Hi, we inspect ducts and tanks, and as you know we build our own crawlers and arms. The next arm gets a cable-pulled wrist. Before we trust one on a job I want a cable-driven parallel mechanism testbed to write the control software on: a small platform that motor-driven cables tilt and move up and down. We'll build one this year. It should tilt 25 degrees in any direction, anywhere within 10 mm above or below mid height, at 60 degrees a second, with a 1 kg dummy tool on top. Runs last an hour, indoors and dry.

We need each cable's length in steps of 0.1 mm or finer, a live reading of its pull in which a 1 N change shows, and a separate check of the platform's attitude. People will lean over it, so in normal running leave at least 25 mm under the platform's rim. It stands loose on a bench, within 800 x 800 mm including plugs and under 400 mm high in any pose, without the tool. Two of us carry it, so 25 kg at most. Drivers, supply and computer live in the rack to its right, so end the leads in plugs on that side. The rack gives 24 V, and the rig may draw 150 W. We'll swap motors between trials, and they must go back without realigning anything.

Keep the hardware under about 3,000 euros, without the rack. We have the usual workshop: printers, welding, a router, lathe, mill, saws and a paint booth. Outside we can get castings, moulded parts, sheet work, springs, grinding, plating and anything from the catalogues.

## Design

## What the cables must do

The platform needs two tilts and a height. Cables only pull, so something must push back. The load cases are full tilt with 1 kg at the top of the travel, where a cable could go slack, and a winch pulling at its rated torque, which sizes the pulleys, pins and load cells.

| Choice | Taken | Weighed against it | Why that loses |
|---|---|---|---|
| Spine | one compression spring | universal joint on a sliding post | needs a joint, a guide and still a spring: more fitted pieces for the budget |
| Cables | three | four | a fourth 48 W motor makes 192 W, over the 150 W limit |
| Winches | out on the plate | upright inside the tower | the pillars leave about 70 mm between them: one 60 mm gearhead, not three |
| Pull reading | load cell in the cable's path | motor current | gear friction hides a 1 N change |
| Length reading | encoder on the spool | encoder on the motor | gear play lies between it and the cable |

## A spring as the spine

The spring has 3.5 mm wire, 46 mm outside diameter and 6.5 active coils. It gives 3.1 N/mm, is 115 mm long when free and 87 mm when fitted. It therefore pushes with 86 N at rest, or 28 N per cord after the platform's weight.

- **Tilt:** its bending stiffness is about 1.5 N m/rad, so 30 degrees take 0.8 N m. Cords at 74 mm radius give 84 N x 74 mm / 2 = 3.1 N m before one goes slack.
- **Worst case asked for:** at +10 mm the spring pushes with 55 N. Less 12 N of platform and tool, that leaves 14 N per cord. Tilting 25 degrees takes at most 6 N off one, so about 8 N remains.
- **Ends:** each ground coil bears in a ring seat 1.5 mm deep, potted 7 mm high in flexible epoxy. At the 21 mm coil radius, 0.8 N m needs 38 N of preload. The spring has 37 N at +16 mm, where the resin must hold the rest, and more below that.

## Bringing the cord down and measuring it

Each 3 mm cotton cord drops through the base at 76 mm radius and turns round a guide pulley. It then runs under a side pulley, over a sensing pulley and under a second side pulley to the winch. The side axles stand 22 mm either side of the sensing axle, which equals the two pitch radii (9 + 13 mm). Both legs are therefore upright, and the cell reads twice the pull.

A winch at rated torque puts 270 N on a 500 N cell. Two MF106 bearings in each pulley bear 435 N at rest and keep friction low. A 4 mm axle across the 36 mm fork sees 270 x 31 / 4 = 2,090 N mm, or about 340 MPa. That would bend 303 stainless, so these axles are 42CrMo4. The guide's pin spans only 14 mm between cheek centres and sees about 113 MPa, so 303 does.

## Winches that keep their line

The motor gives 30 W at 3,000 rpm, which is 0.095 N m. Through 25:1 at about 80% efficiency that makes 1.9 N m at 120 rpm. With the cord at 14 mm radius this is 135 N and 176 mm/s. Holding the platform level at its lowest takes 43 N, or 0.6 N m, a third of the rating.

The cord's lever about the bend is at most 90 mm at +10 mm, so the platform can turn at 110 degrees/s. The reflected armature counts as about 300 kg at the cord, so reaching 60 degrees/s takes about a third of a second.

The spool runs in two 608 bearings between milled cheeks. Bracket and spool stand each sit on two dowels, one in a round hole and one in a slot. All twelve dowel holes in the plate are reamed in one set-up. The coupling's 20 mm hub passes the bracket's 24 mm bore, so a gearmotor slides out backward with bracket and stand left in place.

## Plate and tower

The plate is 650 x 650 x 4 mm stainless, about 13.3 kg, and takes one diameter of M4 thread. At 6 mm it would add 6.7 kg and break the 25 kg limit. Four hexagon pillars lift the base 165 mm. From there the cord drops 150 mm to the guide pulley's axis, and its 9 mm offset is a lean of only 3.4 degrees.

## Making one

At one rig a year nothing pays for a mould or die. The budget favours flat blanks, bar work and catalogue units.

| Piece | Material | Process and what it asks |
|---|---|---|
| Pedestal | stainless 304 | laser; drill and tap in a jig; ream dowel holes together |
| Pillars | 6061-T6 hexagon | saw, face, drill and tap |
| Base, platform | 6061-T6, 3 mm | laser, then mill the spring's seat |
| Spring | spring steel | cold coil, grind ends, blacken all but the end coils |
| Guide forks | stainless 304, 2 mm | laser and bend; ream pin holes after bending |
| Pulleys | PA6 | turn from rod |
| Guide pins, spacers, spool shafts | stainless 303 | turn; mill the shafts' flats |
| Pulley axles | 42CrMo4 | turn, blacken |
| Force frames, sensing forks | 6061-T6 | mill; ream both walls in one set-up; anodise |
| Cheeks, blocks | 6061-T6 | mill |
| Spools | 6061-T6 | turn, drill in a jig |
| Motor brackets | S235, 4 mm | laser, bend, then skim and bore the gearhead's seat; powder coat the rest |
| Trunking | PVC | saw from 12 x 8 profile |

Bought units include the gearmotors, jaw couplings, encoder kits, load cells, bearings, attitude board and fasteners.

## Leads to the rack

Ten plugs sit beyond the plate's right edge, fed by five strips of trunking. The attitude leads are tied to both discs, so only the 205 mm loop between the ties flexes.

## Building and servicing it

1. Press the dowels into the plate.
2. Build guides, force units and spool stands on the bench, then screw them down from above. Add brackets and gearmotors.
3. Stick down the trunking, screw in the pillars, bolt the base to them and stick the three warnings on its top.
4. Pot the free spring to the upturned platform, then to the base, in a jig.
5. Reeve and knot the cords, fit the attitude board, lay and tie the leads, and snap on the lids.

Pulley pins slip out by hand once their clip is off.

## Check against the brief

| Target | Verdict |
|---|---|
| 25 degrees within 10 mm up or down | met: 30 degrees down to -3 mm, and 25 degrees at -10 mm |
| 60 degrees/s | met: 110 degrees/s by cord speed |
| 1 kg tool | met for a tool centred on the platform: about 8 N left in the slackest cord at +10 mm and 25 degrees |
| One-hour runs | to be tested; level holding takes a third of rated torque; an indoor, dry room suits the cotton cord and the bare steel faces |
| Length steps of 0.1 mm | met: 88 mm a turn / 1,000 lines = 0.088 mm |
| 1 N change shows | missed: at -10 mm each cord carries 39 N and bends 5 degrees at the base hole even when the platform is level, so rubbing can hide 1 N there, and a tenth of 28 N, or 2.8 N, at 30 degrees; the load cell itself is to be tested |
| Separate attitude check | met: sensor board on the platform |
| 25 mm under the rim | met: about 35 mm is left at 25 degrees and -10 mm; beyond that range the control software must keep 34 mm |
| 800 x 800 mm | met: 720 x about 660 mm with plugs and leads; it stands loose on its 650 mm plate, with the tool over the middle |
| Under 400 mm high | met: about 315 mm at +16 mm and 30 degrees |
| 25 kg | met: estimated 21.3 kg |
| 24 V, 150 W | met at the plugs: 3 x 2 A x 24 V = 144 W, plus about 1 W of sensors, which take 5 V from the rack's electronics; if the rack's stop circuit counts too, its 24 V x 0.3 A = 7 W makes 152 W, and the drivers' current limit must come down |
| Plugs on the right | met: all ten lie 50 to 70 mm beyond the plate's right edge |
| Motor swap without realigning | met: bracket and stand stay on their dowels |
| 3,000 euros | not costed; the spring spine, three winches, flat blanks and stock profile serve it, but catalogue prices and outside quotes must be added up before release |

These weak spots remain:

- The cord rubs on the rounded edge of its base hole. With a friction coefficient of 0.3, the pull at the platform can differ from the reading by about a tenth at 30 degrees. Before release each hole needs widening, and ball-bearing rollers under the base that hold the cord off its edge without taking room from below the rim; a 1 N step at the tilted platform must then be tested. Still to be worked out are the rollers' size and place round a cord that leans every way, the width of the hole above them, with spare holes only 8 mm either side, and the point where the cord then bends, from which the control software reckons its length.
- The epoxy joint is untested, and a rigid resin must not be used. A potted spring must first be cycled through full tilt at +16 mm, where preload alone no longer holds the coil down.
- At +16 mm, 30 degrees and 1 kg the slackest cord has little left. That pose lies beyond the range asked for, and the control software must keep out of it with the tool on.
- There is no tool flange. The dummy tool must bridge the attitude board and bolt through the platform's spare 3.5 mm holes, at 42 and 58 mm radius.
- There is no hard stop or brake. The rack's stop circuit must catch a runaway, and without power the spring slowly draws cord back until gear friction holds it. A software error could trap a hand, so that circuit has its own small controller in the rack, which works out from the encoders' positions and speeds where the platform would stop, and cuts and electrically brakes the motors in time whatever the control software does. Before release, tests must show that the rim then stops at least 25 mm above the base. That spares a finger but not a whole hand, so three warnings must keep hands out; they lie on the outer 41 mm of the base, which the level platform leaves in view. Whether warnings are enough for a hand stays open: the buyer must be asked about a guard, which isn't in the model.

The widened base holes and the cord rollers aren't yet in the model that follows.

design.py (build123d, millimetres) builds the pieces and their assembly, and ends with product, the parts list, where each made piece names the folder of its shop programs. Its other words: bodies: what moves as one, the first standing still; joins: how the copies of a body hold; joints: a tree, each at 0 in the pose drawn; holds_by: the pair that keeps a setting, or hand, or load; couples: gears, screws, belts and cables; springs: their two ends; cables: drawn only; order: each copy with the way it comes from, and how far; show: about six seconds of the product at work; flexes: a piece that bends as the hinge; in_place: wound, tied or threaded where it sits; carries: the load of its use; yearly: how many are made in a year; spec: the ratings, loads, sizes and flows of such a product; turn: leaves its place by turning; drives: what moves each axis; tools: tool points with their payload; unit: two parts of one bought reducer or screw. Part 1 of 3:

FILE: design.py
"""Cable-driven parallel mechanism testbed: a platform on a spring spine, tilted by three cords on three winches."""

import math

from build123d import *


# The origin is on the floor under the spring. Line 1 runs toward -y; lines 2 and 3 follow at 120 degrees.
LINES = (0, 120, 240)
WINCH_TURN = (0, 180, 0)  # winch 2 is turned end for end, so that its motor points to the back
MOTOR_TURN = (0, -90, -90)  # each motor on its flange: sets the side on which the leads leave
LEAD_IN = 0.3
CLEAR = {2.5: 2.9, 4: 4.5, 8: 9.0}
PITCH = {2.5: 0.45, 3: 0.5, 4: 0.7, 5: 0.8, 8: 1.25}
TAP_DRILL = {2.5: 2.05, 3: 2.5, 4: 3.3, 5: 4.2, 8: 6.8}
SLIP, TIGHT = 0.02, 0.02  # play of a slip fit, and interference of a press fit
SUNK_HEAD = 2.24  # ISO 10642 head over thread diameter

# Pedestal and tower
PEDESTAL, PEDESTAL_Y, PEDESTAL_CORNER = 650, -10, 2
PEDESTAL_T = 4  # takes one diameter of M4 thread
PILLAR_AF, PILLAR_L, PILLAR_AT = 14, 165, 43
PILLAR_TAPS = {"top": (8, 17), "foot": (5, 15)}  # thread and its depth
STUD_L, STUD_Z = 16, 0.2  # a stud, locked in each pillar's foot, screws into the pedestal from above and ends short of the floor
DISC_T = 3
BASE_D, BASE_ROW, BASE_CORD_R = 248, range(44, 117, 8), 76
PLATFORM_D, PLATFORM_ROW, PLATFORM_CORD_R = 165, range(42, 75, 16), 74
ROW_HOLE, CORD_HOLE, CORD_HOLE_EDGE, CORD_D = 3.5, 4, 1, 3
RIM_EDGE = 1  # both rims are rounded, where the attitude leads pass
WARNING, WARNING_R = (60, 20, 0.2), 108  # a label on the base between each two cords, where the level platform leaves it in view
SPRING_OD, SPRING_WIRE, SPRING_L = 46, 3.5, 87
SPRING_FREE, SPRING_COILS = 115, 6.5  # 3.1 N/mm: 86 N at rest, 28 N in each cord; both ends are closed and ground flat
# Each ground face bears on the floor of a ring seat, which takes the coiler's 0.8 either way on the diameter
SEAT_DEPTH, SEAT_PLAY = 1.5, 0.6
# The whole closed coil is potted in clear, flexible epoxy (100 MPa modulus), which closes over the wire and is bonded to the disc on both sides of it
# Full tilt is 0.8 N m; 38 N of preload balance it, and the spring has 37 to 132 N. Where the wire leaves the resin, the worst pose gives 3.6 MPa of shear and 2.9 of lift.
POT_H, POT_FOOT, POT_TOP, POT_EDGE = 7, 4, 2.5, 2  # height over the ground face; width beside the wire, at the disc and at the top
BASE_Z = PEDESTAL_T + PILLAR_L
SPRING_Z = BASE_Z + DISC_T - SEAT_DEPTH
PLATFORM_Z = SPRING_Z + SPRING_L - SEAT_DEPTH
PLATFORM_TOP = PLATFORM_Z + DISC_T
BEND_Z = SPRING_Z + SPRING_L / 2  # a spring bent into an arc tilts its end about its own middle
TILT = 30  # each way; the cords then carry 23 to 35 N and run 40 mm
# All three cords together: from 43 N in each to 12. At the top, at full tilt and with 1 kg on the platform, the slackest still carries 6 N
# The controller keeps the platform's rim 34 above the base: full tilt down to a heave of -3, and 22.5 degrees at the lowest.
HEAVE = (-15, 16)

# Attitude module, bought calibrated and programmed
BOARD_L, BOARD_W, BOARD_T, BOARD_CORNER = 30, 22, 1.6, 1
TAPE_L, TAPE_W, TAPE_T, TAPE_X = 22, 20, 2, -3  # foam tape under the board
PIN_PITCH, PIN_SQUARE, PIN_HOLE = 2.54, 0.64, 1.0  # 2.54 mm pin header
HEADER_X, HEADER_Y = 10.5, 7.5
HEADER_BODY_X, SOCKET_L = 1.5, 14
# Each header has a shroud with a key in one upper corner, left or right, and a sprung tongue that latches the plug: a plug fits only its own header, one way up
SHROUD_L, SHROUD_WALL, SHROUD_PLAY, PLUG_KEY = 7.5, 0.6, 0.1, 0.9
SERIAL_KEY, SUPPLY_KEY = -1, 1
TONGUE_W, TONGUE_SLIT = 2.4, 0.3
BARB_X, BARB_L, BARB_W, BARB_H, BARB_RAMP = 4.6, 1.4, 1.2, 0.5, 30
SOCKET_X, SOCKET_Z = HEADER_BODY_X + PIN_PITCH, SHROUD_WALL + SHROUD_PLAY
BOARD_HOLE, BOARD_HOLE_AT = 2.5, (-12.5, 8.5)
CHIP, CHIPS = (4.5, 4.5, 1), ((-5, 2), (8, -1))  # accelerometer with gyroscope, and microcontroller
SMALL_CHIP, SMALL_CHIPS = (3, 2.5, 1), ((-1, 8), (4, 6), (-11, -2), (-7, -8), (5, -8))
BOARD_Z = PLATFORM_TOP + TAPE_T

# Pulleys: outside diameter, and radius to the middle of the cord
PULLEY_W, GROOVE_W = 7, 3.5
SIDE_PULLEY_D, SIDE_PITCH_R = 22, 9  # the rim passes 1.5 or less over the floor, so a slack cord can't leave the groove
SENSING_PULLEY_D, SENSING_PITCH_R = 32, 13  # open above: its groove is 1.5 cords deep, and the spring keeps the cord taut in it
# Two MF106 bearings, back to back: together they bear 435 N at rest, and their flanges keep the nylon wheel between them
PULLEY_BEARING, BEARING_FLANGE_D, BEARING_FLANGE_T = (6, 10, 3), 11.2, 0.6
PULLEY_SEAT = PULLEY_BEARING[1] - 0.05
BEARING_FACE = PULLEY_W / 2 + BEARING_FLANGE_T
# A spacer's spigot slips through each inner ring and meets the other, so wheel, bearings and spacers go into their fork as one
SPACER_D, SPACER_PLAY, SPIGOT_D, SPIGOT_L = 7, 0.2, PULLEY_BEARING[0] - SLIP, BEARING_FACE
# Every pulley's pin slips in by hand, up to its head, and a clip keeps it
AXLE_HOLE, AXLE_Z = 4, 22
PIN_D, PIN_HEAD, PIN_TAIL = AXLE_HOLE - SLIP, (7, 1.5), 1.3
CLIP_GROOVE, CLIP_T, CLIP_D = 3.2, 0.6, 7  # DIN 6799 3.2
CLIP_GROOVE_W = CLIP_T + 0.05

# Guide
GUIDE_R, GUIDE_Z, GUIDE_T, GUIDE_BEND, GUIDE_GAP, GUIDE_CHEEK = 76, 18.5, 2, 2, 12, 22
GUIDE_EAR_W, GUIDE_HOLE_Y, GUIDE_RELIEF = 14, 19.5, 2
GUIDE_W = GUIDE_GAP + 2 * GUIDE_T
GUIDE_GRIP = GUIDE_W + 0.4  # room for the scatter of two bends

# Force measuring unit
FORCE_R, FRAME_L, FRAME_W, FRAME_H, FRAME_WALL, FRAME_FLOOR = 154, 70, 36, 32, 5, 6
NOTCH_W, NOTCH_DEPTH = 22, 8
FRAME_SCREW_AT = (8.5, 30)  # two screws, crosswise, that a key reaches from above beside the pulleys
SIDE_Y = SENSING_PITCH_R + SIDE_PITCH_R  # both legs of the cord stand upright
CELL_W, CELL_T, CELL_H, CELL_END, CELL_LEAD = 20, 10, 22, 6, (7, 4.5)  # S-beam cell
CELL_SEAT_L, CELL_SEAT_W, CELL_SEAT_DEPTH, CELL_SEAT_CORNER = 25.4, 10.1, 1, 2.6
FORK_L, FORK_H, FORK_FLOOR, FORK_CORNER, SENSING_Z = 20, 37, 7, 3, 58
FRAME_GAP, AXLE_GRIP = FRAME_W - 2 * FRAME_WALL, FRAME_W + 0.2
CELL_Z = PEDESTAL_T + FRAME_FLOOR - CELL_SEAT_DEPTH
FORK_Z = CELL_Z + CELL_H - CELL_SEAT_DEPTH

# Winch: x runs along the spool's axis, with the motor on the minus side
WINCH_R, WINCH_X = 248, 3  # set off along its axis, so that the cord runs onto the drum square
GEARHEAD, GEARHEAD_CORNER, GEARHEAD_BOLT_CIRCLE, GEARHEAD_PILOT, OUTPUT_OFFSET = 60, 4, 70, 24, 10  # 60 mm (2GN) gearhead face
GEARHEAD_X, MOTOR_Z, PILOT_L = -59, 42, 3
COVER_L, GEARHEAD_L, FLANGE_L, CAN_L, CAP_L = 7, 43, 8, 68, 22
CAN_D, CAN_BORE, CAP_D = 59, 53, 56
OUTPUT_D, OUTPUT_L, OUTPUT_FLAT_L, FLAT = 8, 18, 12, 0.5  # the 2GN's 32 mm shaft is ordered short, and ends inside its hub
GEAR_MODULE, GEAR_STAGES = 0.6, ((12, 36), (15, 40), (16, 50))  # 25:1 in three stages
GEAR_PLANES, GEAR_W, GEAR_WALL = (-36, -27, -18), 8, 3
BRUSH_Z, GROMMET_Z, GROMMET_ANGLE, GROMMET_R = -125, -124, 135, 31
SHAFT_Z = MOTOR_Z + OUTPUT_OFFSET
BOLT_AT = GEARHEAD_BOLT_CIRCLE / 2 * math.sqrt(0.5)
BRACKET_T, BRACKET_BEND, BRACKET_W, BRACKET_FOOT, BRACKET_CORNER = 4, 4, 96, 40, 4
BRACKET_FLARE = (17, 32)
# After bending, the gearhead's seat is skimmed square to the foot, and the bore for its pilot is set out from the foot's dowel holes
SKIM, SKIM_FROM, BRACKET_PILOT = 0.5, 7, GEARHEAD_PILOT + SLIP
BRACKET_X = GEARHEAD_X - SKIM
FOOT_HOLES_AT = ((-9, 41), (-33, 41), (-33, 25))
# Bracket and stand each sit on two dowels in the pedestal, whose holes are reamed in one set-up: the two shafts meet within the coupling's 0.13
FOOT_DOWEL_L, FOOT_DOWEL_AT, BLOCK_DOWEL_X = 8, (-12, 25), 6
DOWEL_SLOT = 1  # of each pair of dowels, one locates in a round hole and the other clocks in a slot that is so much longer, along their line
COUPLING_D, COUPLING_L, COUPLING_HUB, COUPLING_CORE, SPIDER_HOLE, COUPLING_X = 20, 30, 10, 11, 7.2, -35
CHEEK_W, CHEEK_H, CHEEK_T, CHEEK_LIP = 50, 62, 8, 19
BLOCK_W, BLOCK_H = 22, 21
CHEEK_SCREW_Y, BLOCK_SCREW_Y, DOWEL_Y, DOWEL_D, DOWEL_L = 6, 20, 13, 3, 10  # fastening of the stand
DOWEL_DRILL, DOWEL_DEPTH = DOWEL_D - 0.2, DOWEL_L / 2  # the block's holes are reamed only so deep: a dowel stops on the step
SPOOL_BEARING = (8, 22, 7)  # 608
SPOOL_L, SPOOL_BORE, SPOOL_HUB_D, DRUM_D, DRUM_W, SPOOL_FLANGE_D, SPOOL_FLANGE_T = 21, 10, 18, 25, 9, 36, 1.5
DRUM_X = -2.5  # off the middle, which leaves room for the knot between flange and cheek
SPOOL_SCREW_X, SPOOL_SCREWS = 7, {90: SPOOL_BORE / 2 - FLAT, 0: SPOOL_BORE / 2}  # angle of each set screw, and the radius that it bears on
ANCHOR_R, ANCHOR_ANGLE, ANCHOR_D = 14.5, 135, 3.5  # the hole that the cord is knotted through
DRUM_ENDS = (DRUM_X - DRUM_W / 2, DRUM_X + DRUM_W / 2)
FLANGE_ENDS = (DRUM_ENDS[0] - SPOOL_FLANGE_T, DRUM_ENDS[1] + SPOOL_FLANGE_T)
# The encoder is a kit without bearings: its base centres in the cheek's lip, and its disc, set against the shaft's shoulder, touches nothing
ENCODER_D, ENCODER_L, ENCODER_BORE, ENCODER_CIRCLE, ENCODER_SCREWS, ENCODER_THREAD = 38, 16, 6, 28, (0, 180), 2.5
CHEEK_X = BLOCK_W / 2 + CHEEK_T
CHEEK_SEAT, SHAFT_SEAT = SPOOL_BEARING[1] + 0.01, SPOOL_BEARING[0] + 0.008  # H7 and m5 seats of a 608 bearing: a cheek slides off by hand
SHOULDER_X = BLOCK_W / 2 - 0.15
END_FLOAT = 0.05  # between each bearing and its cheek's lip; a 608 may be up to 0.12 narrow (ISO 492), which adds to it
CHEEK_SEAT_DEPTH = SHOULDER_X + SPOOL_BEARING[2] + END_FLOAT - BLOCK_W / 2
TIGHT_DOWEL_HOLE, SLIP_DOWEL_HOLE = DOWEL_D - TIGHT, DOWEL_D + SLIP
# Steps of the spool shaft, from the coupling's end: diameter, and where the step ends
SHAFT_START, DISC_SHOULDER = COUPLING_X + COUPLING_L / 2 - COUPLING_HUB + 0.5, -0.5
SHAFT_STEPS = ((OUTPUT_D - SLIP, -CHEEK_X), (SHAFT_SEAT, -SHOULDER_X), (SPOOL_BORE - SLIP, SHOULDER_X),
               (SHAFT_SEAT, CHEEK_X + DISC_SHOULDER), (ENCODER_BORE - SLIP, CHEEK_X + 13.5))
DRUM_PITCH_R = (DRUM_D + CORD_D) / 2
SPOOL_TURN = 240  # each way: 58 mm of cord, for full tilt and heave together; the drum then holds two turns at most

# Trunking, 12 x 8: name, y, length. All strips end at the pedestal's right edge.
TRUNKS = (("Front", -317, 510), ("Second", -250, 285), ("Middle", -10, 265), ("Short", 66, 105), ("Rear", 306, 160))
# Half sections, as x, y and corner radius. The lid's barbs snap 0.4 under those of the duct; both lean 30 degrees from upright, so it peels off from one end
# The lid is extruded 0.15 narrower than it sits and pinches the duct; it is drawn and cut as fitted
DUCT_HALF = ((6, 0), (6, 0.8), (4.7, 0.8), (4.7, 2), (5.1, 2.7), (5.1, 2.9), (4.7, 3.8), (4.7, 4.5), (3.9, 4.5), (3.9, 0.8))
LID_HALF = ((6, 8, 3.5), (6, 0.8), (5.2, 0.8), (4.66, 1.7), (4.66, 1.9), (5.2, 2.85), (5.2, 7.2, 2.7))
EDGE_X = PEDESTAL / 2
SLEEVE_W, SLEEVE_H, SLEEVE_L = 12, 10, 30
TIES, TIE_ROOM, TIE_W, TIE_T = ((-165, -8, -42), (-80, -35, 17)), (6.4, 3.6), 2.5, 1  # x, y and heading of two cable ties on the left winch's leads
# The attitude leads are tied on top of the platform and under the base, each time through two holes near the rim; only the loop between these ties moves
BOARD_LEAD, DISC_TIE_INSET, DISC_TIE_HOLES, DISC_TIE_ROOM = 1.6, 7, 6, 3.5
PLATFORM_TIE_X, BASE_TIE_X = PLATFORM_D / 2 - DISC_TIE_INSET, BASE_D / 2 - DISC_TIE_INSET
PLUG_X, PLUG_L, PLUG_H = 375, 20, 9  # the leads end in plugs to the controls

UP = (Align.CENTER, Align.CENTER, Align.MIN)
DOWN = (Align.CENTER, Align.CENTER, Align.MAX)
SIDES = (-1, 1)


def polar(r, degrees):
    return r * math.cos(math.radians(degrees)), r * math.sin(math.radians(degrees))


def spot(place, *xyz):
    """A point of a placed frame, in the product's frame."""
    return (place * Pos(*xyz)).position


def way(place, *xyz):
    return spot(place, *xyz) - place.position


# Frames. ALONG_X lays a piece's z along x and its y upward.
ALONG_X = Location(Plane.YZ)
FLIP = Rot(0, 180, 0)
LINE = [Rot(0, 0, a) for a in LINES]
GUIDE = [line * Pos(0, -GUIDE_R, 0) for line in LINE]
FORCE = [line * Pos(0, -FORCE_R, 0) for line in LINE]
WINCH = [line * Pos(0, -WINCH_R, 0) * Rot(0, 0, turn) * Pos(WINCH_X, 0, 0) for line, turn in zip(LINE, WINCH_TURN)]
SPOOL = [w * Pos(0, 0, SHAFT_Z) * ALONG_X for w in WINCH]
GEARBOX = [w * Pos(GEARHEAD_X, 0, MOTOR_Z) * ALONG_X for w in WINCH]
MOTOR = [g * Rot(0, 0, turn) for g, turn in zip(GEARBOX, MOTOR_TURN)]
GUIDE_AXLE = [g * Pos(0, 0, GUIDE_Z) * ALONG_X for g in GUIDE]
SIDE_AXLE = [f * Pos(0, s * SIDE_Y, AXLE_Z) * ALONG_X for f in FORCE for s in SIDES]
SENSING_AXLE = [f * Pos(0, 0, SENSING_Z) * ALONG_X for f in FORCE]
BRACKET = [w * Pos(BRACKET_X, 0, 0) for w in WINCH]
TIE = [Pos(x, y, PEDESTAL_T + TIE_T + TIE_ROOM[1] / 2) * Rot(0, 0, heading) * ALONG_X for x, y, heading in TIES]

# Hole patterns that two pieces share
PILLARS = [(x * PILLAR_AT, y * PILLAR_AT) for x in SIDES for y in SIDES]
GEARHEAD_BOLTS = [(x * BOLT_AT, y * BOLT_AT) for x in SIDES for y in SIDES]
FOOT_HOLES = [(x, s * y) for x, y in FOOT_HOLES_AT for s in SIDES]
FOOT_DOWELS = [(FOOT_DOWEL_AT[0], s * FOOT_DOWEL_AT[1]) for s in SIDES]
BLOCK_DOWELS = [(BLOCK_DOWEL_X, s * BLOCK_SCREW_Y) for s in SIDES]
ENCODER_HOLES = [polar(ENCODER_CIRCLE / 2, a) for a in ENCODER_SCREWS]
BLOCK_MID = PEDESTAL_T + BLOCK_H / 2 - SHAFT_Z
CHEEK_SCREWS = [(s * CHEEK_SCREW_Y, BLOCK_MID) for s in SIDES]
CHEEK_DOWELS = [(s * DOWEL_Y, BLOCK_MID) for s in SIDES]
HEADER_PINS = [(HEADER_X, s * HEADER_Y + k * PIN_PITCH / 2) for s in SIDES for k in SIDES]
FOOT_SCREWS = [b * Pos(x, y, 0) for b in BRACKET for x, y in FOOT_HOLES]
GUIDE_SCREWS = [g * Pos(0, s * GUIDE_HOLE_Y, 0) for g in GUIDE for s in SIDES]
FRAME_HOLES = [(s * FRAME_SCREW_AT[0], s * FRAME_SCREW_AT[1]) for s in SIDES]
BLOCK_HOLES = [(DRUM_X, s * BLOCK_SCREW_Y) for s in SIDES]  # a key reaches them from above, between the spool's flanges
FRAME_SCREWS = [f * Pos(x, y, 0) for f in FORCE for x, y in FRAME_HOLES]
STAND_SCREWS = [w * Pos(x, y, 0) for w in WINCH for x, y in BLOCK_HOLES]
PEDESTAL_TAPS = [(p.position.X, p.position.Y) for p in FOOT_SCREWS + GUIDE_SCREWS + FRAME_SCREWS + STAND_SCREWS]
PEDESTAL_DOWELS = [tuple(spot(place, x, y, 0))[:2] for b, w in zip(BRACKET, WINCH) for place, holes in ((b, FOOT_DOWELS), (w, BLOCK_DOWELS)) for x, y in holes]


def disc_holes(diameter, row, cord_r):
    """The spare holes of a disc's three rows with the two for its cable tie, and the three that the cords use."""
    tie = [(diameter / 2 - DISC_TIE_INSET, s * DISC_TIE_HOLES / 2) for s in SIDES]
    return [polar(r, a - 90) for a in LINES for r in row if r != cord_r] + tie, [polar(cord_r, a - 90) for a in LINES]


def meeting(a, ra, b, rb):
    """The point ra from a and rb from b, on the right of the way from a to b."""
    d = math.dist(a, b)
    turn = math.acos((ra * ra + d * d - rb * rb) / (2 * ra * d))
    x, y = polar(ra, math.degrees(math.atan2(b[1] - a[1], b[0] - a[0]) - turn))
    return a[0] + x, a[1] + y


GEAR_CENTRES = [sum(stage) * GEAR_MODULE / 2 for stage in GEAR_STAGES]
OUTPUT_AT = (0, OUTPUT_OFFSET)
SECOND_GEAR_AT = meeting((0, 0), 13.3, OUTPUT_AT, GEAR_CENTRES[2])
FIRST_GEAR_AT = meeting((0, 0), GEAR_CENTRES[0], SECOND_GEAR_AT, GEAR_CENTRES[1])


def turned(*outline):
    """The half section of a round piece, as r and z."""
    with BuildSketch(Plane.XZ) as section:
        Polygon(*outline, align=None)
    return section.sketch.faces()[0]


def stepped(start, *steps):
    """The half section of a shaft that begins at z = start; each step is its diameter and where it ends."""
    starts = [start, *(end for _, end in steps)]
    return turned((0, start), *(p for (d, end), z in zip(steps, starts) for p in ((d / 2, z), (d / 2, end))), (0, starts[-1]))


def rims(part, d, z=None, axis=Axis.Z):
    """The round edges of diameter d, at z along the axis if that is given."""
    edges = part.edges().filter_by(GeomType.CIRCLE).filter_by(lambda e: abs(2 * e.radius - d) < 0.005)
    return edges if z is None else edges.filter_by(lambda e: abs(e.arc_center.dot(axis.direction) - z) < 0.005)


def dowel_pair(places):
    """A round hole for the first dowel, and a slot that points at it for the second."""
    hole, slot = places
    with BuildSketch() as pair:
        with Locations(hole):
            Circle(SLIP_DOWEL_HOLE / 2)
        with Locations(slot):
            SlotCenterToCenter(DOWEL_SLOT, SLIP_DOWEL_HOLE, rotation=math.degrees(math.atan2(slot[1] - hole[1], slot[0] - hole[0])))
    return pair.sketch


def mouths(part, places):
    """The edges round the holes at these places, in the face at z = 0."""
    return [e for e in part.edges() if any((e.center() - Vector(p)).length < DOWEL_D and abs(e.center().Z) < 0.005 for p in places)]


# ---------------------------------------------------------------- made pieces

def make_pedestal():
    with BuildPart() as plate:
        with BuildSketch():
            with Locations((0, PEDESTAL_Y)):
                RectangleRounded(PEDESTAL, PEDESTAL, PEDESTAL_CORNER)
            for places, d in ((PEDESTAL_TAPS, 4), (PILLARS, PILLAR_TAPS["foot"][0]), (PEDESTAL_DOWELS, TIGHT_DOWEL_HOLE)):
                with Locations(*places):
                    Circle(d / 2, mode=Mode.SUBTRACT)
        extrude(amount=PEDESTAL_T)
        chamfer(rims(plate, TIGHT_DOWEL_HOLE, PEDESTAL_T), LEAD_IN)
    return plate.part


def make_pillar():
    (top, top_depth), (foot, foot_depth) = PILLAR_TAPS.values()
    with BuildPart() as pillar:
        with BuildSketch():
            RegularPolygon(PILLAR_AF / 2, 6, major_radius=False)
        extrude(amount=PILLAR_L)
        for end, d, depth in ((Pos(0, 0, PILLAR_L), top, top_depth), (FLIP, foot, foot_depth)):
            with Locations(end):
                CounterSinkHole(d / 2, d / 2 + LEAD_IN, depth, 90)
                Hole(TAP_DRILL[d] / 2, depth + 3 * PITCH[d])
    return pillar.part


def spring_disc(diameter, row, cord_r, seat_z, bolts=()):
    spare, used = disc_holes(diameter, row, cord_r)
    with BuildPart() as disc:
        with BuildSketch():
            Circle(diameter / 2)
            for places, d in ((spare, ROW_HOLE), (used, CORD_HOLE), (bolts, CLEAR[8])):
                if places:
                    with Locations(*places):
                        Circle(d / 2, mode=Mode.SUBTRACT)
        extrude(amount=DISC_T)
        fillet(rims(disc, CORD_HOLE), CORD_HOLE_EDGE)
        fillet(rims(disc, diameter), RIM_EDGE)
        with BuildSketch(Plane.XY.offset(seat_z)):
            Circle(SPRING_OD / 2 + SEAT_PLAY)
            Circle(SPRING_OD / 2 - SPRING_WIRE - SEAT_PLAY, mode=Mode.SUBTRACT)
        extrude(amount=SEAT_DEPTH, mode=Mode.SUBTRACT)
    return disc.part


def make_fixed_base():
    return spring_disc(BASE_D, BASE_ROW, BASE_CORD_R, DISC_T - SEAT_DEPTH, PILLARS)


def make_moving_platform():
    return spring_disc(PLATFORM_D, PLATFORM_ROW, PLATFORM_CORD_R, 0)


def make_spring():
    with BuildPart() as spring:
        with BuildSketch():
            Circle(SPRING_OD / 2)
            Circle(SPRING_OD / 2 - SPRING_WIRE, mode=Mode.SUBTRACT)
        extrude(amount=SPRING_L)
    return spring.part


def pulley(diameter, pitch_r):
    """Round-grooved, with a seat for two MF106 bearings."""
    root = pitch_r - CORD_D / 2
    with BuildPart() as wheel:
        with BuildSketch(Plane.XZ):
            Rectangle(diameter / 2, PULLEY_W, align=(Align.MIN, Align.CENTER))
            with Locations((root, 0)):
                SlotOverall(diameter, GROOVE_W, align=(Align.MIN, Align.CENTER), mode=Mode.SUBTRACT)
        revolve(axis=Axis.Z)
        Hole(PULLEY_SEAT / 2)
        chamfer(rims(wheel, PULLEY_SEAT), LEAD_IN)
    return wheel.part


def make_side_pulley():
    return pulley(SIDE_PULLEY_D, SIDE_PITCH_R)


def make_sensing_pulley():
    return pulley(SENSING_PULLEY_D, SENSING_PITCH_R)


def spacer_length(gap):
    return gap / 2 - BEARING_FACE - SPACER_PLAY


def spacer(gap):
    """Its shoulder, at z = 0, bears on the inner ring alone, and centres a pulley in a fork of that gap."""
    with BuildPart() as tube:
        revolve(stepped(-SPIGOT_L, (SPIGOT_D, 0), (SPACER_D, spacer_length(gap))), Axis.Z)
        Hole(AXLE_HOLE / 2)
        chamfer(rims(tube, AXLE_HOLE) + rims(tube, SPIGOT_D, -SPIGOT_L), LEAD_IN)
    return tube.part


def make_long_spacer():
    return spacer(FRAME_GAP)


def make_short_spacer():
    return spacer(GUIDE_GAP)


def make_guide_fork():
    axle, outer = GUIDE_Z - PEDESTAL_T, GUIDE_BEND + GUIDE_T
    with BuildPart() as fork:
        with BuildSketch(Plane.XZ) as channel:
            Rectangle(GUIDE_W, axle + GUIDE_CHEEK / 2, align=(Align.CENTER, Align.MIN))
            fillet(channel.vertices().group_by(Axis.Y)[0], outer)
            with Locations((0, GUIDE_T)):
                RectangleRounded(GUIDE_GAP, 4 * axle, GUIDE_BEND, align=(Align.CENTER, Align.MIN), mode=Mode.SUBTRACT)
        extrude(amount=GUIDE_CHEEK / 2, both=True)
        with BuildSketch(Plane.YZ):
            Rectangle(GUIDE_CHEEK, axle, align=(Align.CENTER, Align.MIN))
            with Locations((0, axle)):
                Circle(GUIDE_CHEEK / 2)
                Circle(AXLE_HOLE / 2, mode=Mode.SUBTRACT)
        extrude(amount=GUIDE_W, both=True, mode=Mode.INTERSECT)
        with BuildSketch():  # the two ears, each on a neck that keeps it clear of the bends
            SlotCenterToCenter(2 * GUIDE_HOLE_Y, GUIDE_EAR_W, rotation=90)
            Rectangle(GUIDE_W, GUIDE_CHEEK + 2 * GUIDE_RELIEF, mode=Mode.SUBTRACT)
            Rectangle(GUIDE_W - 2 * outer, GUIDE_CHEEK + 2 * GUIDE_RELIEF)
            with Locations(*((0, s * GUIDE_HOLE_Y) for s in SIDES)):
                Circle(CLEAR[4] / 2, mode=Mode.SUBTRACT)
        extrude(amount=GUIDE_T)
    return fork.part


def headed_pin(grip):
    """The head bears on z = 0, and the clip's groove begins at the grip."""
    head_d, head_h = PIN_HEAD
    groove_end = grip + CLIP_GROOVE_W
    with BuildPart() as pin:
        revolve(stepped(-head_h, (head_d, 0), (PIN_D, grip), (CLIP_GROOVE, groove_end), (PIN_D, groove_end + PIN_TAIL)), Axis.Z)
        chamfer(rims(pin, PIN_D, groove_end + PIN_TAIL), LEAD_IN)
    return pin.part


def make_guide_pin():
    return headed_pin(GUIDE_GRIP)


def make_pulley_axle():
    return headed_pin(AXLE_GRIP)


def make_force_frame():
    with BuildPart() as frame:
        with BuildSketch(Plane.YZ):
            Rectangle(FRAME_L, FRAME_H, align=(Align.CENTER, Align.MIN))
            with Locations((0, FRAME_H)):  # the sensing fork passes through this notch without touching
                Rectangle(NOTCH_W, 2 * NOTCH_DEPTH, mode=Mode.SUBTRACT)
            with Locations(*((s * SIDE_Y, AXLE_Z - PEDESTAL_T) for s in SIDES)):
                Circle(AXLE_HOLE / 2, mode=Mode.SUBTRACT)
        extrude(amount=FRAME_W / 2, both=True)
        chamfer(rims(frame, AXLE_HOLE, FRAME_W / 2, Axis.X), LEAD_IN)
        with Locations((0, 0, FRAME_FLOOR)):
            Box(FRAME_GAP, FRAME_L, FRAME_H, align=UP, mode=Mode.SUBTRACT)
        with BuildSketch(Plane.XY.offset(FRAME_FLOOR)):  # seat that squares the load cell
            RectangleRounded(CELL_SEAT_L, CELL_SEAT_W, CELL_SEAT_CORNER)
        extrude(amount=-CELL_SEAT_DEPTH, mode=Mode.SUBTRACT)
        with Locations(FLIP):
            CounterSinkHole(CLEAR[4] / 2, SUNK_HEAD * 4 / 2, FRAME_FLOOR, 90)
        with Locations(*((x, y, FRAME_FLOOR) for x, y in FRAME_HOLES)):
            Hole(CLEAR[4] / 2, FRAME_FLOOR)
    return frame.part


def make_sensing_fork():
    with BuildPart() as fork:
        with BuildSketch(Plane.YZ) as side:
            Rectangle(FORK_L, FORK_H, align=(Align.CENTER, Align.MIN))
            fillet(side.vertices().group_by(Axis.Y)[-1], FORK_CORNER)
            Rectangle(CELL_SEAT_W, 2 * CELL_SEAT_DEPTH, mode=Mode.SUBTRACT)  # groove that keys it to the load cell
            with Locations((0, SENSING_Z - FORK_Z)):
                Circle(AXLE_HOLE / 2, mode=Mode.SUBTRACT)
        extrude(amount=FRAME_W / 2, both=True)
        chamfer(rims(fork, AXLE_HOLE, FRAME_W / 2, Axis.X), LEAD_IN)
        with Locations((0, 0, FORK_FLOOR)):
            Box(FRAME_GAP, FORK_L, FORK_H, align=UP, mode=Mode.SUBTRACT)
            CounterSinkHole(CLEAR[4] / 2, SUNK_HEAD * 4 / 2, FORK_FLOOR, 90)
    return fork.part


def bracket_upright():
    """Half of the upright's outline, as half width and height above the pedestal."""
    low, high = BRACKET_FLARE
    return [(BRACKET_W / 2, low), (GEARHEAD / 2, high), (GEARHEAD / 2, MOTOR_Z - PEDESTAL_T + GEARHEAD / 2)]


def make_motor_bracket():
    """The gearhead bears on x = SKIM, and the foot runs back under it."""
    centre = MOTOR_Z - PEDESTAL_T
    half = [(BRACKET_W / 2, 0), *bracket_upright()]
    with BuildPart() as bracket:
        with BuildSketch(Plane.XZ) as angle:
            Polygon((-BRACKET_FOOT, 0), (BRACKET_T, 0), (BRACKET_T, 2 * centre), (0, 2 * centre), (0, BRACKET_T), (-BRACKET_FOOT, BRACKET_T), align=None)
            fillet(angle.vertices().sort_by_distance((0, BRACKET_T))[0], BRACKET_BEND)
            fillet(angle.vertices().sort_by_distance((BRACKET_T, 0))[0], BRACKET_BEND + BRACKET_T)
        extrude(amount=BRACKET_W / 2, both=True)
        with BuildSketch(Plane.YZ) as upright:
            Polygon(*half, *((-y, z) for y, z in reversed(half)), align=None)
            fillet(upright.vertices().group_by(Axis.Y)[-1], BRACKET_CORNER)
            with Locations((0, centre + OUTPUT_OFFSET)):  # takes the pilot of the 60 mm (2GN) gearhead
                Circle(BRACKET_PILOT / 2, mode=Mode.SUBTRACT)
            with Locations(*((y, centre + z) for y, z in GEARHEAD_BOLTS)):
                Circle(CLEAR[4] / 2, mode=Mode.SUBTRACT)
        extrude(amount=BRACKET_FOOT, both=True, mode=Mode.INTERSECT)
        fillet(bracket.edges().filter_by(Axis.Z).group_by(Axis.X)[0], BRACKET_CORNER)
        with Locations((SKIM, 0, SKIM_FROM)):
            Box(BRACKET_BEND, BRACKET_W, 2 * centre, align=(Align.MAX, Align.CENTER, Align.MIN), mode=Mode.SUBTRACT)
        with Locations(*((x, y, BRACKET_T) for x, y in FOOT_HOLES)):
            Hole(CLEAR[4] / 2, BRACKET_T)
        extrude(dowel_pair(FOOT_DOWELS), BRACKET_T, mode=Mode.SUBTRACT)
        chamfer([*rims(bracket, BRACKET_PILOT, SKIM, Axis.X), *mouths(bracket, FOOT_DOWELS)], LEAD_IN)
    return bracket.part


def cheek(encoder_holes=()):
    """The origin is on the spool's axis, in the inner face; the outer face is at z = CHEEK_T."""
    with BuildPart() as plate:
        with BuildSketch():
            with Locations((0, PEDESTAL_T - SHAFT_Z)):
                Rectangle(CHEEK_W, CHEEK_H, align=(Align.CENTER, Align.MIN))
            add(dowel_pair(CHEEK_DOWELS), mode=Mode.SUBTRACT)
            for place in encoder_holes:
                with Locations(place):
                    Circle(ENCODER_THREAD / 2, mode=Mode.SUBTRACT)
        extrude(amount=CHEEK_T)
        with Locations(FLIP):  # seat of a 608 bearing against a lip
            CounterBoreHole(CHEEK_LIP / 2, CHEEK_SEAT / 2, CHEEK_SEAT_DEPTH)
        chamfer([*rims(plate, CHEEK_SEAT, 0), *mouths(plate, CHEEK_DOWELS)], LEAD_IN)
        with Locations(*((x, y, CHEEK_T) for x, y in CHEEK_SCREWS)):
            CounterSinkHole(CLEAR[4] / 2, SUNK_HEAD * 4 / 2, CHEEK_T, 90)
    return plate.part


def make_motor_cheek():
    return cheek()


def make_encoder_cheek():
    return cheek(ENCODER_HOLES)


def make_cheek_block():
    with BuildPart() as block:
        with BuildSketch(Plane.YZ):
            Rectangle(CHEEK_W, BLOCK_H, align=(Align.CENTER, Align.MIN))
            for y, d in ((CHEEK_SCREW_Y, 4), (DOWEL_Y, DOWEL_DRILL)):
                with Locations(*((s * y, BLOCK_H / 2) for s in SIDES)):
                    Circle(d / 2, mode=Mode.SUBTRACT)
        extrude(amount=BLOCK_W / 2, both=True)
        with Locations(*(Rot(0, 0, a) * Pos(BLOCK_W / 2, s * DOWEL_Y, BLOCK_H / 2) * ALONG_X for a in (0, 180) for s in SIDES)):
            CounterSinkHole(TIGHT_DOWEL_HOLE / 2, TIGHT_DOWEL_HOLE / 2 + LEAD_IN, DOWEL_DEPTH, 90)
        extrude(dowel_pair(BLOCK_DOWELS), DOWEL_DEPTH, mode=Mode.SUBTRACT)
        chamfer(mouths(block, BLOCK_DOWELS), LEAD_IN)
        with Locations(*(Pos(x, y) * FLIP for x, y in BLOCK_DOWELS)):
            Hole(DOWEL_DRILL / 2, DOWEL_DEPTH + 1)
        with Locations(*BLOCK_HOLES):
            Hole(CLEAR[4] / 2)
    return block.part


def shaft_flats():
    """For the coupling, the spool and the encoder: height above the axis, from z, to z."""
    ends = [end for _, end in SHAFT_STEPS]
    return ((OUTPUT_D / 2 - FLAT, SHAFT_START, ends[0] - 1), (SPOOL_BORE / 2 - FLAT, ends[1], ends[2]), (ENCODER_BORE / 2 - FLAT, CHEEK_X, ends[4]))


def make_spool_shaft():
    with BuildPart() as shaft:
        revolve(stepped(SHAFT_START, *SHAFT_STEPS), Axis.Z)
        chamfer(rims(shaft, SHAFT_STEPS[0][0], SHAFT_START) + [e for d, end in SHAFT_STEPS[2:] for e in rims(shaft, d, end)], LEAD_IN)
        for height, start, end in shaft_flats():
            with Locations((0, height, start)):
                Box(SPOOL_BORE, SPOOL_BORE, end - start, align=(Align.CENTER, Align.MIN, Align.MIN), mode=Mode.SUBTRACT)
    return shaft.part


def make_spool():
    with BuildPart() as spool:
        revolve(stepped(-SPOOL_L / 2, (SPOOL_HUB_D, FLANGE_ENDS[0]), (SPOOL_FLANGE_D, DRUM_ENDS[0]), (DRUM_D, DRUM_ENDS[1]), (SPOOL_FLANGE_D, FLANGE_ENDS[1]),
                        (SPOOL_HUB_D, SPOOL_L / 2)), Axis.Z)
        Hole(SPOOL_BORE / 2)
        chamfer(rims(spool, SPOOL_BORE), LEAD_IN)
        with Locations(*(Pos(0, 0, SPOOL_SCREW_X) * Rot(0, 0, a) * ALONG_X for a in SPOOL_SCREWS)):
            Cylinder(3 / 2, SPOOL_HUB_D, align=UP, mode=Mode.SUBTRACT)
        with Locations((*polar(ANCHOR_R, ANCHOR_ANGLE), FLANGE_ENDS[1])):
            Hole(ANCHOR_D / 2, SPOOL_FLANGE_T)
    return spool.part


def whole_section(half):
    return [*half, *((-p[0], *p[1:]) for p in reversed(half))]


def trunking(half, length):
    """Runs along z from 0; y is up."""
    outline = whole_section(half)
    with BuildPart() as strip:
        with BuildSketch() as section:
            Polygon(*(p[:2] for p in outline), align=None)
            for x, y, radius in (p for p in outline if len(p) == 3):
                fillet(section.vertices().sort_by_distance((x, y))[0], radius)
        extrude(amount=length, dir=(0, 0, 1))
    return strip.part


TRUNK_Y = {name: y for name, y, _ in TRUNKS}
TRUNK_L = {name: length for name, _, length in TRUNKS}
TRUNK = {name: Pos(EDGE_X - length, y, PEDESTAL_T) * ALONG_X for name, y, length in TRUNKS}


def make_front_duct():
    return trunking(DUCT_HALF, TRUNK_L["Front"])


def make_front_lid():
    return trunking(LID_HALF, TRUNK_L["Front"])


def make_second_duct():
    return trunking(DUCT_HALF, TRUNK_L["Second"])


def make_second_lid():
    return trunking(LID_HALF, TRUNK_L["Second"])


def make_middle_duct():
    return trunking(DUCT_HALF, TRUNK_L["Middle"])


def make_middle_lid():
    return trunking(LID_HALF, TRUNK_L["Middle"])


def make_short_duct():
    return trunking(DUCT_HALF, TRUNK_L["Short"])


def make_short_lid():
    return trunking(LID_HALF, TRUNK_L["Short"])


def make_rear_duct():
    return trunking(DUCT_HALF, TRUNK_L["Rear"])


def make_rear_lid():
    return trunking(LID_HALF, TRUNK_L["Rear"])


# ---------------------------------------------------------------- the bought gearmotor
# z runs along the motor's axis toward the output, from the gearhead's mounting face. Its inside is that of its kind

FLANGE_Z = -GEARHEAD_L - FLANGE_L
CAN_Z = FLANGE_Z - CAN_L
CAP_Z = CAN_Z - CAP_L
CASE_FLOOR_Z = -GEARHEAD_L + 5
CORE_Z, CORE_L, CORE_D, WINDING_D, WINDING_END = -106, 42, 41, 36, 9
COMMUTATOR_D, COMMUTATOR_L = 18, 12
MOTOR_BEARING, GEAR_JOURNAL, OUTPUT_JOURNAL, RUNNING = (8, 16, 5), 4, 6, 0.06


def gear_d(teeth):
    """Gears are drawn without teeth, just inside their pitch circles"""
    return teeth * GEAR_MODULE - 0.2


def gearhead_face():
    with BuildSketch() as face:
        RectangleRounded(GEARHEAD, GEARHEAD, GEARHEAD_CORNER)
        with Locations(*GEARHEAD_BOLTS):
            Circle(CLEAR[4] / 2, mode=Mode.SUBTRACT)
    return face.sketch.faces()[0]


def make_gearhead_cover():
    _, seat, width = MOTOR_BEARING
    with BuildPart() as cover:
        extrude(gearhead_face(), -COVER_L)
        chamfer([e for f in cover.faces().filter_by(Plane.XY) for e in f.outer_wire().edges()], 0.6)
        with Locations(OUTPUT_AT):
            Cylinder(GEARHEAD_PILOT / 2, PILOT_L, align=UP)
            Hole(OUTPUT_D / 2 + 0.2)
        with Locations(Pos(0, 0, -COVER_L)):
            with Locations(OUTPUT_AT):
                Cylinder(seat / 2, width, align=UP, mode=Mode.SUBTRACT)
            with Locations(FIRST_GEAR_AT, SECOND_GEAR_AT):
                Cylinder((GEAR_JOURNAL + RUNNING) / 2, 4, align=UP, mode=Mode.SUBTRACT)
    return cover.part


def make_gearhead_case():
    with BuildPart() as case:
        extrude(Pos(0, 0, -COVER_L) * gearhead_face(), COVER_L - GEARHEAD_L)
        chamfer([e for f in case.faces().filter_by(Plane.XY) for e in f.outer_wire().edges()], 0.4)
        with BuildSketch(Plane.XY.offset(CASE_FLOOR_Z)):
            Rectangle(GEARHEAD - 2 * GEAR_WALL, GEARHEAD - 2 * GEAR_WALL)
            with Locations(*GEARHEAD_BOLTS):
                Circle(5, mode=Mode.SUBTRACT)
        extrude(amount=GEARHEAD_L, mode=Mode.SUBTRACT)
        with Locations((0, 0, CASE_FLOOR_Z)):
            Hole(4.5, 5)
            with Locations(OUTPUT_AT):
                Hole((OUTPUT_JOURNAL + RUNNING) / 2, 4)
            with Locations(FIRST_GEAR_AT, SECOND_GEAR_AT):
                Hole((GEAR_JOURNAL + RUNNING) / 2, 4)
    return case.part


def cluster_gear(stage):
    wheel, pinion = gear_d(GEAR_STAGES[stage][1]), gear_d(GEAR_STAGES[stage + 1][0])
    with BuildPart() as gear:
        revolve(stepped(CASE_FLOOR_Z - 3.5, (GEAR_JOURNAL, CASE_FLOOR_Z + 0.1), (6, GEAR_PLANES[stage]), (wheel, GEAR_PLANES[stage] + GEAR_W),
                        (pinion, GEAR_PLANES[stage + 1] + GEAR_W), (6, -COVER_L - 0.1), (GEAR_JOURNAL, 3.5 - COVER_L)), Axis.Z)
    return gear.part


def make_first_gear():
    return cluster_gear(0)


def make_second_gear():
    return cluster_gear(1)


def make_output_shaft():
    with BuildPart() as shaft:
        revolve(stepped(CASE_FLOOR_Z - 3.5, (OUTPUT_JOURNAL, CASE_FLOOR_Z + 0.1), (OUTPUT_D, GEAR_PLANES[2]), (gear_d(GEAR_STAGES[2][1]), GEAR_PLANES[2] + GEAR_W),
                        (10, -COVER_L - 0.1), (OUTPUT_D - SLIP, OUTPUT_L)), Axis.Z)
        chamfer(rims(shaft, OUTPUT_D - SLIP, OUTPUT_L), 0.4)
        with Locations((0, OUTPUT_D / 2 - FLAT, OUTPUT_L)):
            Box(OUTPUT_D, 2, OUTPUT_FLAT_L, align=(Align.CENTER, Align.MIN, Align.MAX), mode=Mode.SUBTRACT)
    return shaft.part


def make_motor_flange():
    _, seat, width = MOTOR_BEARING
    with BuildPart() as flange:
        extrude(Pos(0, 0, -GEARHEAD_L) * gearhead_face(), -FLANGE_L)
        chamfer([e for f in flange.faces().filter_by(Plane.XY) for e in f.outer_wire().edges()], 0.4)
        with Locations((0, 0, FLANGE_Z)):
            Cylinder(CAN_BORE / 2, 3, align=DOWN)
            Cylinder(CAN_BORE / 2 - 3, 3, align=DOWN, mode=Mode.SUBTRACT)
            Cylinder(seat / 2, width, align=UP, mode=Mode.SUBTRACT)
        Hole(4.5)
    return flange.part


def make_motor_can():
    with BuildPart() as can:
        revolve(turned((CAN_BORE / 2, CAN_Z), (CAN_D / 2, CAN_Z), (CAN_D / 2, FLANGE_Z), (CAN_BORE / 2, FLANGE_Z)), Axis.Z)
        chamfer(rims(can, CAN_D), 0.6)
    return can.part


def make_motor_magnet():
    with BuildPart() as magnet:
        section = turned((CORE_D / 2 + 0.5, CORE_Z - 3), (CAN_BORE / 2, CORE_Z - 3), (CAN_BORE / 2, CORE_Z + CORE_L + 3), (CORE_D / 2 + 0.5, CORE_Z + CORE_L + 3))
        revolve(Rot(0, 0, 25) * section, Axis.Z, 130)
    return magnet.part


def make_motor_cap():
    _, seat, width = MOTOR_BEARING
    inside, floor = CAN_BORE / 2 - 2, CAP_Z + width + 3
    with BuildPart() as cap:
        revolve(turned((0, CAP_Z), (CAP_D / 2, CAP_Z), (CAP_D / 2, CAN_Z), (CAN_BORE / 2, CAN_Z), (CAN_BORE / 2, CAN_Z + 3), (inside, CAN_Z + 3),
                       (inside, floor), (seat / 2, floor), (seat / 2, floor - width), (5, floor - width), (5, CAP_Z + 2), (0, CAP_Z + 2)), Axis.Z)
        fillet(rims(cap, CAP_D, CAP_Z), 1.5)
        with Locations(Pos(0, 0, BRUSH_Z) * ALONG_X):
            Hole(4)
        with Locations(Pos(0, 0, GROMMET_Z) * Rot(0, 0, GROMMET_ANGLE) * ALONG_X):
            Cylinder(3, CAP_D, align=UP, mode=Mode.SUBTRACT)
        with Locations(*((0, s * 20, CAP_Z) for s in SIDES)):  # heads of the two tie bolts
            Cylinder(3.5, 1.5, align=DOWN)
    return cap.part


def make_brush_holder():
    """Stands along z from the motor's axis: the brush, its tube and the slotted cap."""
    with BuildPart() as holder:
        revolve(stepped(COMMUTATOR_D / 2 + 0.05, (5, 13), (8, CAP_D / 2), (11, CAP_D / 2 + 4)), Axis.Z)
        fillet(rims(holder, 11, CAP_D / 2 + 4), 1)
        with Locations((0, 0, CAP_D / 2 + 4)):
            Box(1.2, 11, 1.2, align=DOWN, mode=Mode.SUBTRACT)
    return holder.part


def make_motor_grommet():
    with BuildPart() as grommet:
        revolve(stepped(CAN_BORE / 2 - 3, (6, CAP_D / 2), (7.6, GROMMET_R)), Axis.Z)
        fillet(rims(grommet, 7.6, GROMMET_R), 1)
        Hole(2.2)
    return grommet.part


def make_armature():
    """Shaft with its pinion, and the slotted core."""
    with BuildPart() as armature:
        revolve(stepped(CAP_Z + 2.5, (8 - SLIP, CAP_Z + 8.1), (10, CORE_Z), (CORE_D, CORE_Z + CORE_L), (10, FLANGE_Z - 0.1), (8 - SLIP, CASE_FLOOR_Z),
                        (gear_d(GEAR_STAGES[0][0]), GEAR_PLANES[0] + GEAR_W)), Axis.Z)
        with BuildSketch(Plane.XY.offset(CORE_Z)):
            with PolarLocations(CORE_D / 2, 12):
                Rectangle(CORE_D - WINDING_D, 2)
        extrude(amount=CORE_L, mode=Mode.SUBTRACT)
    return armature.part


def make_winding_head():
    with BuildPart() as head:
        revolve(turned((5, 0), (WINDING_D / 2, 0), (WINDING_D / 2, WINDING_END), (5, WINDING_END)), Axis.Z)
        fillet(rims(head, WINDING_D, WINDING_END), 6)
    return head.part


def make_commutator():
    with BuildPart() as commutator:
        with BuildSketch():
            Circle(COMMUTATOR_D / 2)
            Circle(5, mode=Mode.SUBTRACT)
            with PolarLocations(COMMUTATOR_D / 2, 12, start_angle=15):
                Rectangle(2, 0.5, mode=Mode.SUBTRACT)
        extrude(amount=COMMUTATOR_L / 2, both=True)
    return commutator.part


# ---------------------------------------------------------------- other bought units

def make_coupling_hub():
    """The origin is the coupling's middle; the hub lies below it, and its two jaws reach across."""
    back, jaws = -COUPLING_L / 2, COUPLING_HUB - COUPLING_L / 2
    jaw = turned((COUPLING_CORE / 2, jaws), (COUPLING_D / 2, jaws), (COUPLING_D / 2, -jaws - 1), (COUPLING_CORE / 2, -jaws - 1))
    with BuildPart() as hub:
        revolve(stepped(back, (COUPLING_D, jaws)), Axis.Z)
        Hole(OUTPUT_D / 2)
        chamfer(rims(hub, COUPLING_D, back) + rims(hub, OUTPUT_D, back), 0.4)
        for start in (15, 195):
            revolve(Rot(0, 0, start) * jaw, Axis.Z, 60)
        with BuildSketch(Plane.XZ):
            with Locations((0, back + COUPLING_HUB / 2)):
                Circle(4 / 2)
        extrude(amount=-COUPLING_D, mode=Mode.SUBTRACT)
    return hub.part


def make_coupling_spider():
    half = COUPLING_L / 2 - COUPLING_HUB
    leg = turned((COUPLING_CORE / 2, -half), (COUPLING_D / 2, -half), (COUPLING_D / 2, half), (COUPLING_CORE / 2, half))
    with BuildPart() as spider:
        Cylinder(COUPLING_CORE / 2, 2 * half)
        for start in range(-15, 345, 90):
            revolve(Rot(0, 0, start) * leg, Axis.Z, 30)
        Hole(SPIDER_HOLE / 2)
    return spider.part


# Heights above the cheek. The read head takes 0.25 of end float either way, and the cheeks' lips keep the shaft within that.
ENCODER_PILOT_L, ENCODER_FLOOR, ENCODER_SEAM, ENCODER_TOP, ENCODER_WALL, ENCODER_BARB, ENCODER_LEAD_Z = 0.9, 3, 4.5, 6.5, 1.2, 0.3, 2.3
DISC_D, DISC_Z, DISC_THICK, DISC_NECK_D, DISC_HUB_D, DISC_HUB_L = 30, 8, 0.6, 8, 12, 5
DISC_SCREW_Z = DISC_Z + DISC_THICK + DISC_HUB_L / 2
COVER_BORE, COVER_BARB_END = ENCODER_D - 2 * ENCODER_WALL, ENCODER_SEAM + 0.8

def make_encoder():
    """The kit's base, with the read head; it stands on the cheek at z = 0."""
    pilot = CHEEK_LIP - 0.05
    with BuildPart() as base:
        revolve(stepped(-ENCODER_PILOT_L, (pilot, 0), (ENCODER_D, ENCODER_SEAM), (COVER_BORE - 2 * ENCODER_BARB - 0.1, COVER_BARB_END), (COVER_BORE - 0.1, ENCODER_TOP)), Axis.Z)
        chamfer(rims(base, pilot, -ENCODER_PILOT_L) + rims(base, COVER_BORE - 0.1, ENCODER_TOP) + rims(base, ENCODER_D, ENCODER_SEAM), LEAD_IN)
        Hole(DISC_NECK_D / 2 + 1.5)
        with Locations(*((x, y, ENCODER_TOP) for x, y in ENCODER_HOLES)):
            CounterBoreHole(CLEAR[ENCODER_THREAD] / 2, ENCODER_THREAD, ENCODER_TOP - ENCODER_FLOOR)
        with Locations((0, 3 - DISC_D / 2, ENCODER_TOP)):  # the read head, under the disc's track
            Box(6, 4, 0.5, align=UP)
    return base.part


def make_encoder_disc():
    with BuildPart() as disc:
        revolve(stepped(DISC_SHOULDER, (DISC_NECK_D, DISC_Z), (DISC_D, DISC_Z + DISC_THICK), (DISC_HUB_D, DISC_Z + DISC_THICK + DISC_HUB_L)), Axis.Z)
        Hole(ENCODER_BORE / 2)
        chamfer(rims(disc, ENCODER_BORE), LEAD_IN)
        with BuildSketch(Plane.XZ):  # for the set screw, which bears on the shaft's flat
            with Locations((0, DISC_SCREW_Z)):
                Circle(3 / 2)
        extrude(amount=-DISC_HUB_D, mode=Mode.SUBTRACT)
    return disc.part


def make_encoder_cover():
    """Three barbs inside its rim snap into the base's groove."""
    inside = COVER_BORE / 2
    barb = turned((inside, ENCODER_SEAM), (inside, COVER_BARB_END), (inside - ENCODER_BARB - 0.05, COVER_BARB_END), (inside - ENCODER_BARB - 0.05, COVER_BARB_END - 0.2))
    with BuildPart() as cover:
        revolve(stepped(ENCODER_SEAM, (ENCODER_D, ENCODER_L)), Axis.Z)
        fillet(rims(cover, ENCODER_D, ENCODER_L), 1.5)
        revolve(stepped(ENCODER_SEAM, (COVER_BORE, ENCODER_L - ENCODER_WALL)), Axis.Z, mode=Mode.SUBTRACT)
        for start in range(20, 360, 120):
            revolve(Rot(0, 0, start) * barb, Axis.Z, 20)
    return cover.part


def make_load_cell():
    with BuildPart() as cell:
        with BuildSketch(Plane.XZ):
            Rectangle(CELL_W, CELL_H, align=(Align.CENTER, Align.MIN))
            with Locations((0, CELL_H / 2)):
                SlotOverall(10, 4, mode=Mode.SUBTRACT)
                with Locations(*((s * 4, s * (CELL_H / 2 - CELL_END - 0.5 - 0.5)) for s in SIDES)):
                    Rectangle(CELL_W, 1, mode=Mode.SUBTRACT)
        extrude(amount=CELL_T / 2, both=True)
        with Locations(FLIP, Pos(0, 0, CELL_H)):
            Hole(4 / 2, CELL_END)
    return cell.part


def make_attitude_board():
    with BuildPart() as board:
        with BuildSketch():
            RectangleRounded(BOARD_L, BOARD_W, BOARD_CORNER)
            with Locations(*HEADER_PINS):
                Circle(PIN_HOLE / 2, mode=Mode.SUBTRACT)
            with Locations(*((BOARD_HOLE_AT[0], s * BOARD_HOLE_AT[1]) for s in SIDES)):
                Circle(BOARD_HOLE / 2, mode=Mode.SUBTRACT)
        extrude(amount=BOARD_T)
    return board.part


def make_chip(size):
    with BuildPart() as chip:
        Box(*size, align=UP)
    return chip.part


def make_board_tape():
    with BuildPart() as tape:
        Box(TAPE_L, TAPE_W, TAPE_T, align=UP)
    return tape.part


def make_warning_label():
    with BuildPart() as label:
        Box(*WARNING, align=UP)
    return label.part


def make_pin_header():
    """Two right-angle pins; the origin is between them, on the board's top."""
    half, high = PIN_SQUARE / 2, SOCKET_Z + PIN_PITCH / 2
    tip = SOCKET_X + 6
    with BuildPart() as header:
        with Locations((HEADER_BODY_X, 0, SOCKET_Z)):
            Box(PIN_PITCH, 2 * PIN_PITCH, PIN_PITCH, align=(Align.MIN, Align.CENTER, Align.MIN))
        with BuildSketch(*(Plane.XZ.offset(s * PIN_PITCH / 2) for s in SIDES)):
            Polygon((-half, -2.6), (half, -2.6), (half, high - half), (tip, high - half), (tip, high + half), (-half, high + half), align=None)
        extrude(amount=half, both=True)
    return header.part


def keyed_section(key, play=0):
    """Across a board plug, with the upper corner on the key's side cut off."""
    with BuildSketch(Plane.YZ) as section:
        with Locations((0, PIN_PITCH / 2)):
            Rectangle(2 * (PIN_PITCH + play), PIN_PITCH + 2 * play)
        chamfer(section.vertices().sort_by_distance((key * PIN_PITCH, PIN_PITCH))[0], PLUG_KEY)
    return section.sketch


def shroud(key):
    """The header's housing, round its pins' carrier; the origin is that of the plug in it."""
    roof = PIN_PITCH + SHROUD_PLAY
    with BuildPart() as housing:
        with Locations((-PIN_PITCH, 0, PIN_PITCH / 2)):
            Box(PIN_PITCH + SHROUD_L, 2 * (PIN_PITCH + SOCKET_Z), PIN_PITCH + 2 * SOCKET_Z, align=(Align.MIN, Align.CENTER, Align.CENTER))
            Box(PIN_PITCH, 2 * PIN_PITCH, PIN_PITCH, align=(Align.MIN, Align.CENTER, Align.CENTER), mode=Mode.SUBTRACT)
        extrude(keyed_section(key, SHROUD_PLAY), SHROUD_L, mode=Mode.SUBTRACT)
        with BuildSketch(Plane.XY.offset(roof)):  # two slits free the tongue, and the plug's barb snaps into its window
            with Locations(*((SHROUD_L / 2, s * (TONGUE_W + TONGUE_SLIT) / 2) for s in SIDES)):
                Rectangle(SHROUD_L, TONGUE_SLIT)
            with Locations((BARB_X + BARB_L / 2, 0)):
                Rectangle(BARB_L + 2 * SHROUD_PLAY, BARB_W + 2 * SHROUD_PLAY)
        extrude(amount=SHROUD_WALL, mode=Mode.SUBTRACT)
    return housing.part


def make_supply_shroud():
    return shroud(SUPPLY_KEY)


def make_serial_shroud():
    return shroud(SERIAL_KEY)


def board_plug(key):
    """Two-way 2.54 mm socket housing; its mouth is at x = 0."""
    ramp, top = BARB_H / math.tan(math.radians(BARB_RAMP)), PIN_PITCH + BARB_H
    with BuildPart() as plug:
        extrude(keyed_section(key), SOCKET_L)
        with BuildSketch(Plane.XZ):
            Polygon((BARB_X, PIN_PITCH), (BARB_X + BARB_L, PIN_PITCH), (BARB_X + BARB_L, top), (BARB_X + ramp, top), align=None)
        extrude(amount=BARB_W / 2, both=True)
        with Locations(*((0, s * PIN_PITCH / 2, PIN_PITCH / 2) for s in SIDES)):
            Box(7, PIN_SQUARE - TIGHT, PIN_SQUARE - TIGHT, align=(Align.MIN, Align.CENTER, Align.CENTER), mode=Mode.SUBTRACT)
            with Locations((SHROUD_L + 2.5, 0, PIN_PITCH / 2)):
                Box(3, 1.4, 0.8, mode=Mode.SUBTRACT)
    return plug.part


def make_supply_plug():
    return board_plug(SUPPLY_KEY)


def make_serial_plug():
    return board_plug(SERIAL_KEY)


def line_plug(width, ways):
    """A latching plug that lies on the floor; its lead enters at x = 0."""
    with BuildPart() as plug:
        Box(PLUG_L, width, PLUG_H, align=(Align.MIN, Align.CENTER, Align.MIN))
        chamfer(plug.edges().filter_by(Axis.X).group_by(Axis.Z)[-1].sort_by(Axis.Y)[0], 1.5)  # the key
        with BuildSketch(Plane.XZ):  # the latch
            Polygon((4, PLUG_H), (PLUG_L - 2, PLUG_H), (PLUG_L - 6, PLUG_H + 1.5), (4, PLUG_H + 2.5), align=None)
        extrude(amount=1.5, both=True)
        with BuildSketch(Plane.YZ.offset(PLUG_L)):
            with Locations((0, PLUG_H / 2)), GridLocations(3, 3, ways // 2, 2):
                Rectangle(1.8, 1.8)
        extrude(amount=-8, mode=Mode.SUBTRACT)
    return plug.part


def make_power_plug():
    return line_plug(8, 2)


def make_signal_plug():
    return line_plug(11, 6)


def make_lead_sleeve():
    """Slipped over the lead of motor 2, where it leaves the pedestal."""
    with BuildPart() as sleeve:
        with BuildSketch():
            SlotOverall(SLEEVE_W, SLEEVE_H)
            SlotOverall(SLEEVE_W - 4, SLEEVE_H - 4, mode=Mode.SUBTRACT)
        extrude(amount=SLEEVE_L)
    return sleeve.part


def make_cable_tie():
    """Drawn tight round two leads that run along z."""
    w, h = TIE_ROOM
    with BuildPart() as tie:
        with BuildSketch():
            SlotOverall(w + 2 * TIE_T, h + 2 * TIE_T)
            SlotOverall(w, h, mode=Mode.SUBTRACT)
        extrude(amount=TIE_W / 2, both=True)
        with Locations((0, h / 2, 0)):  # the head
            Box(4, 3, TIE_W + 1.5, align=(Align.CENTER, Align.MIN, Align.CENTER))
    return tie.part
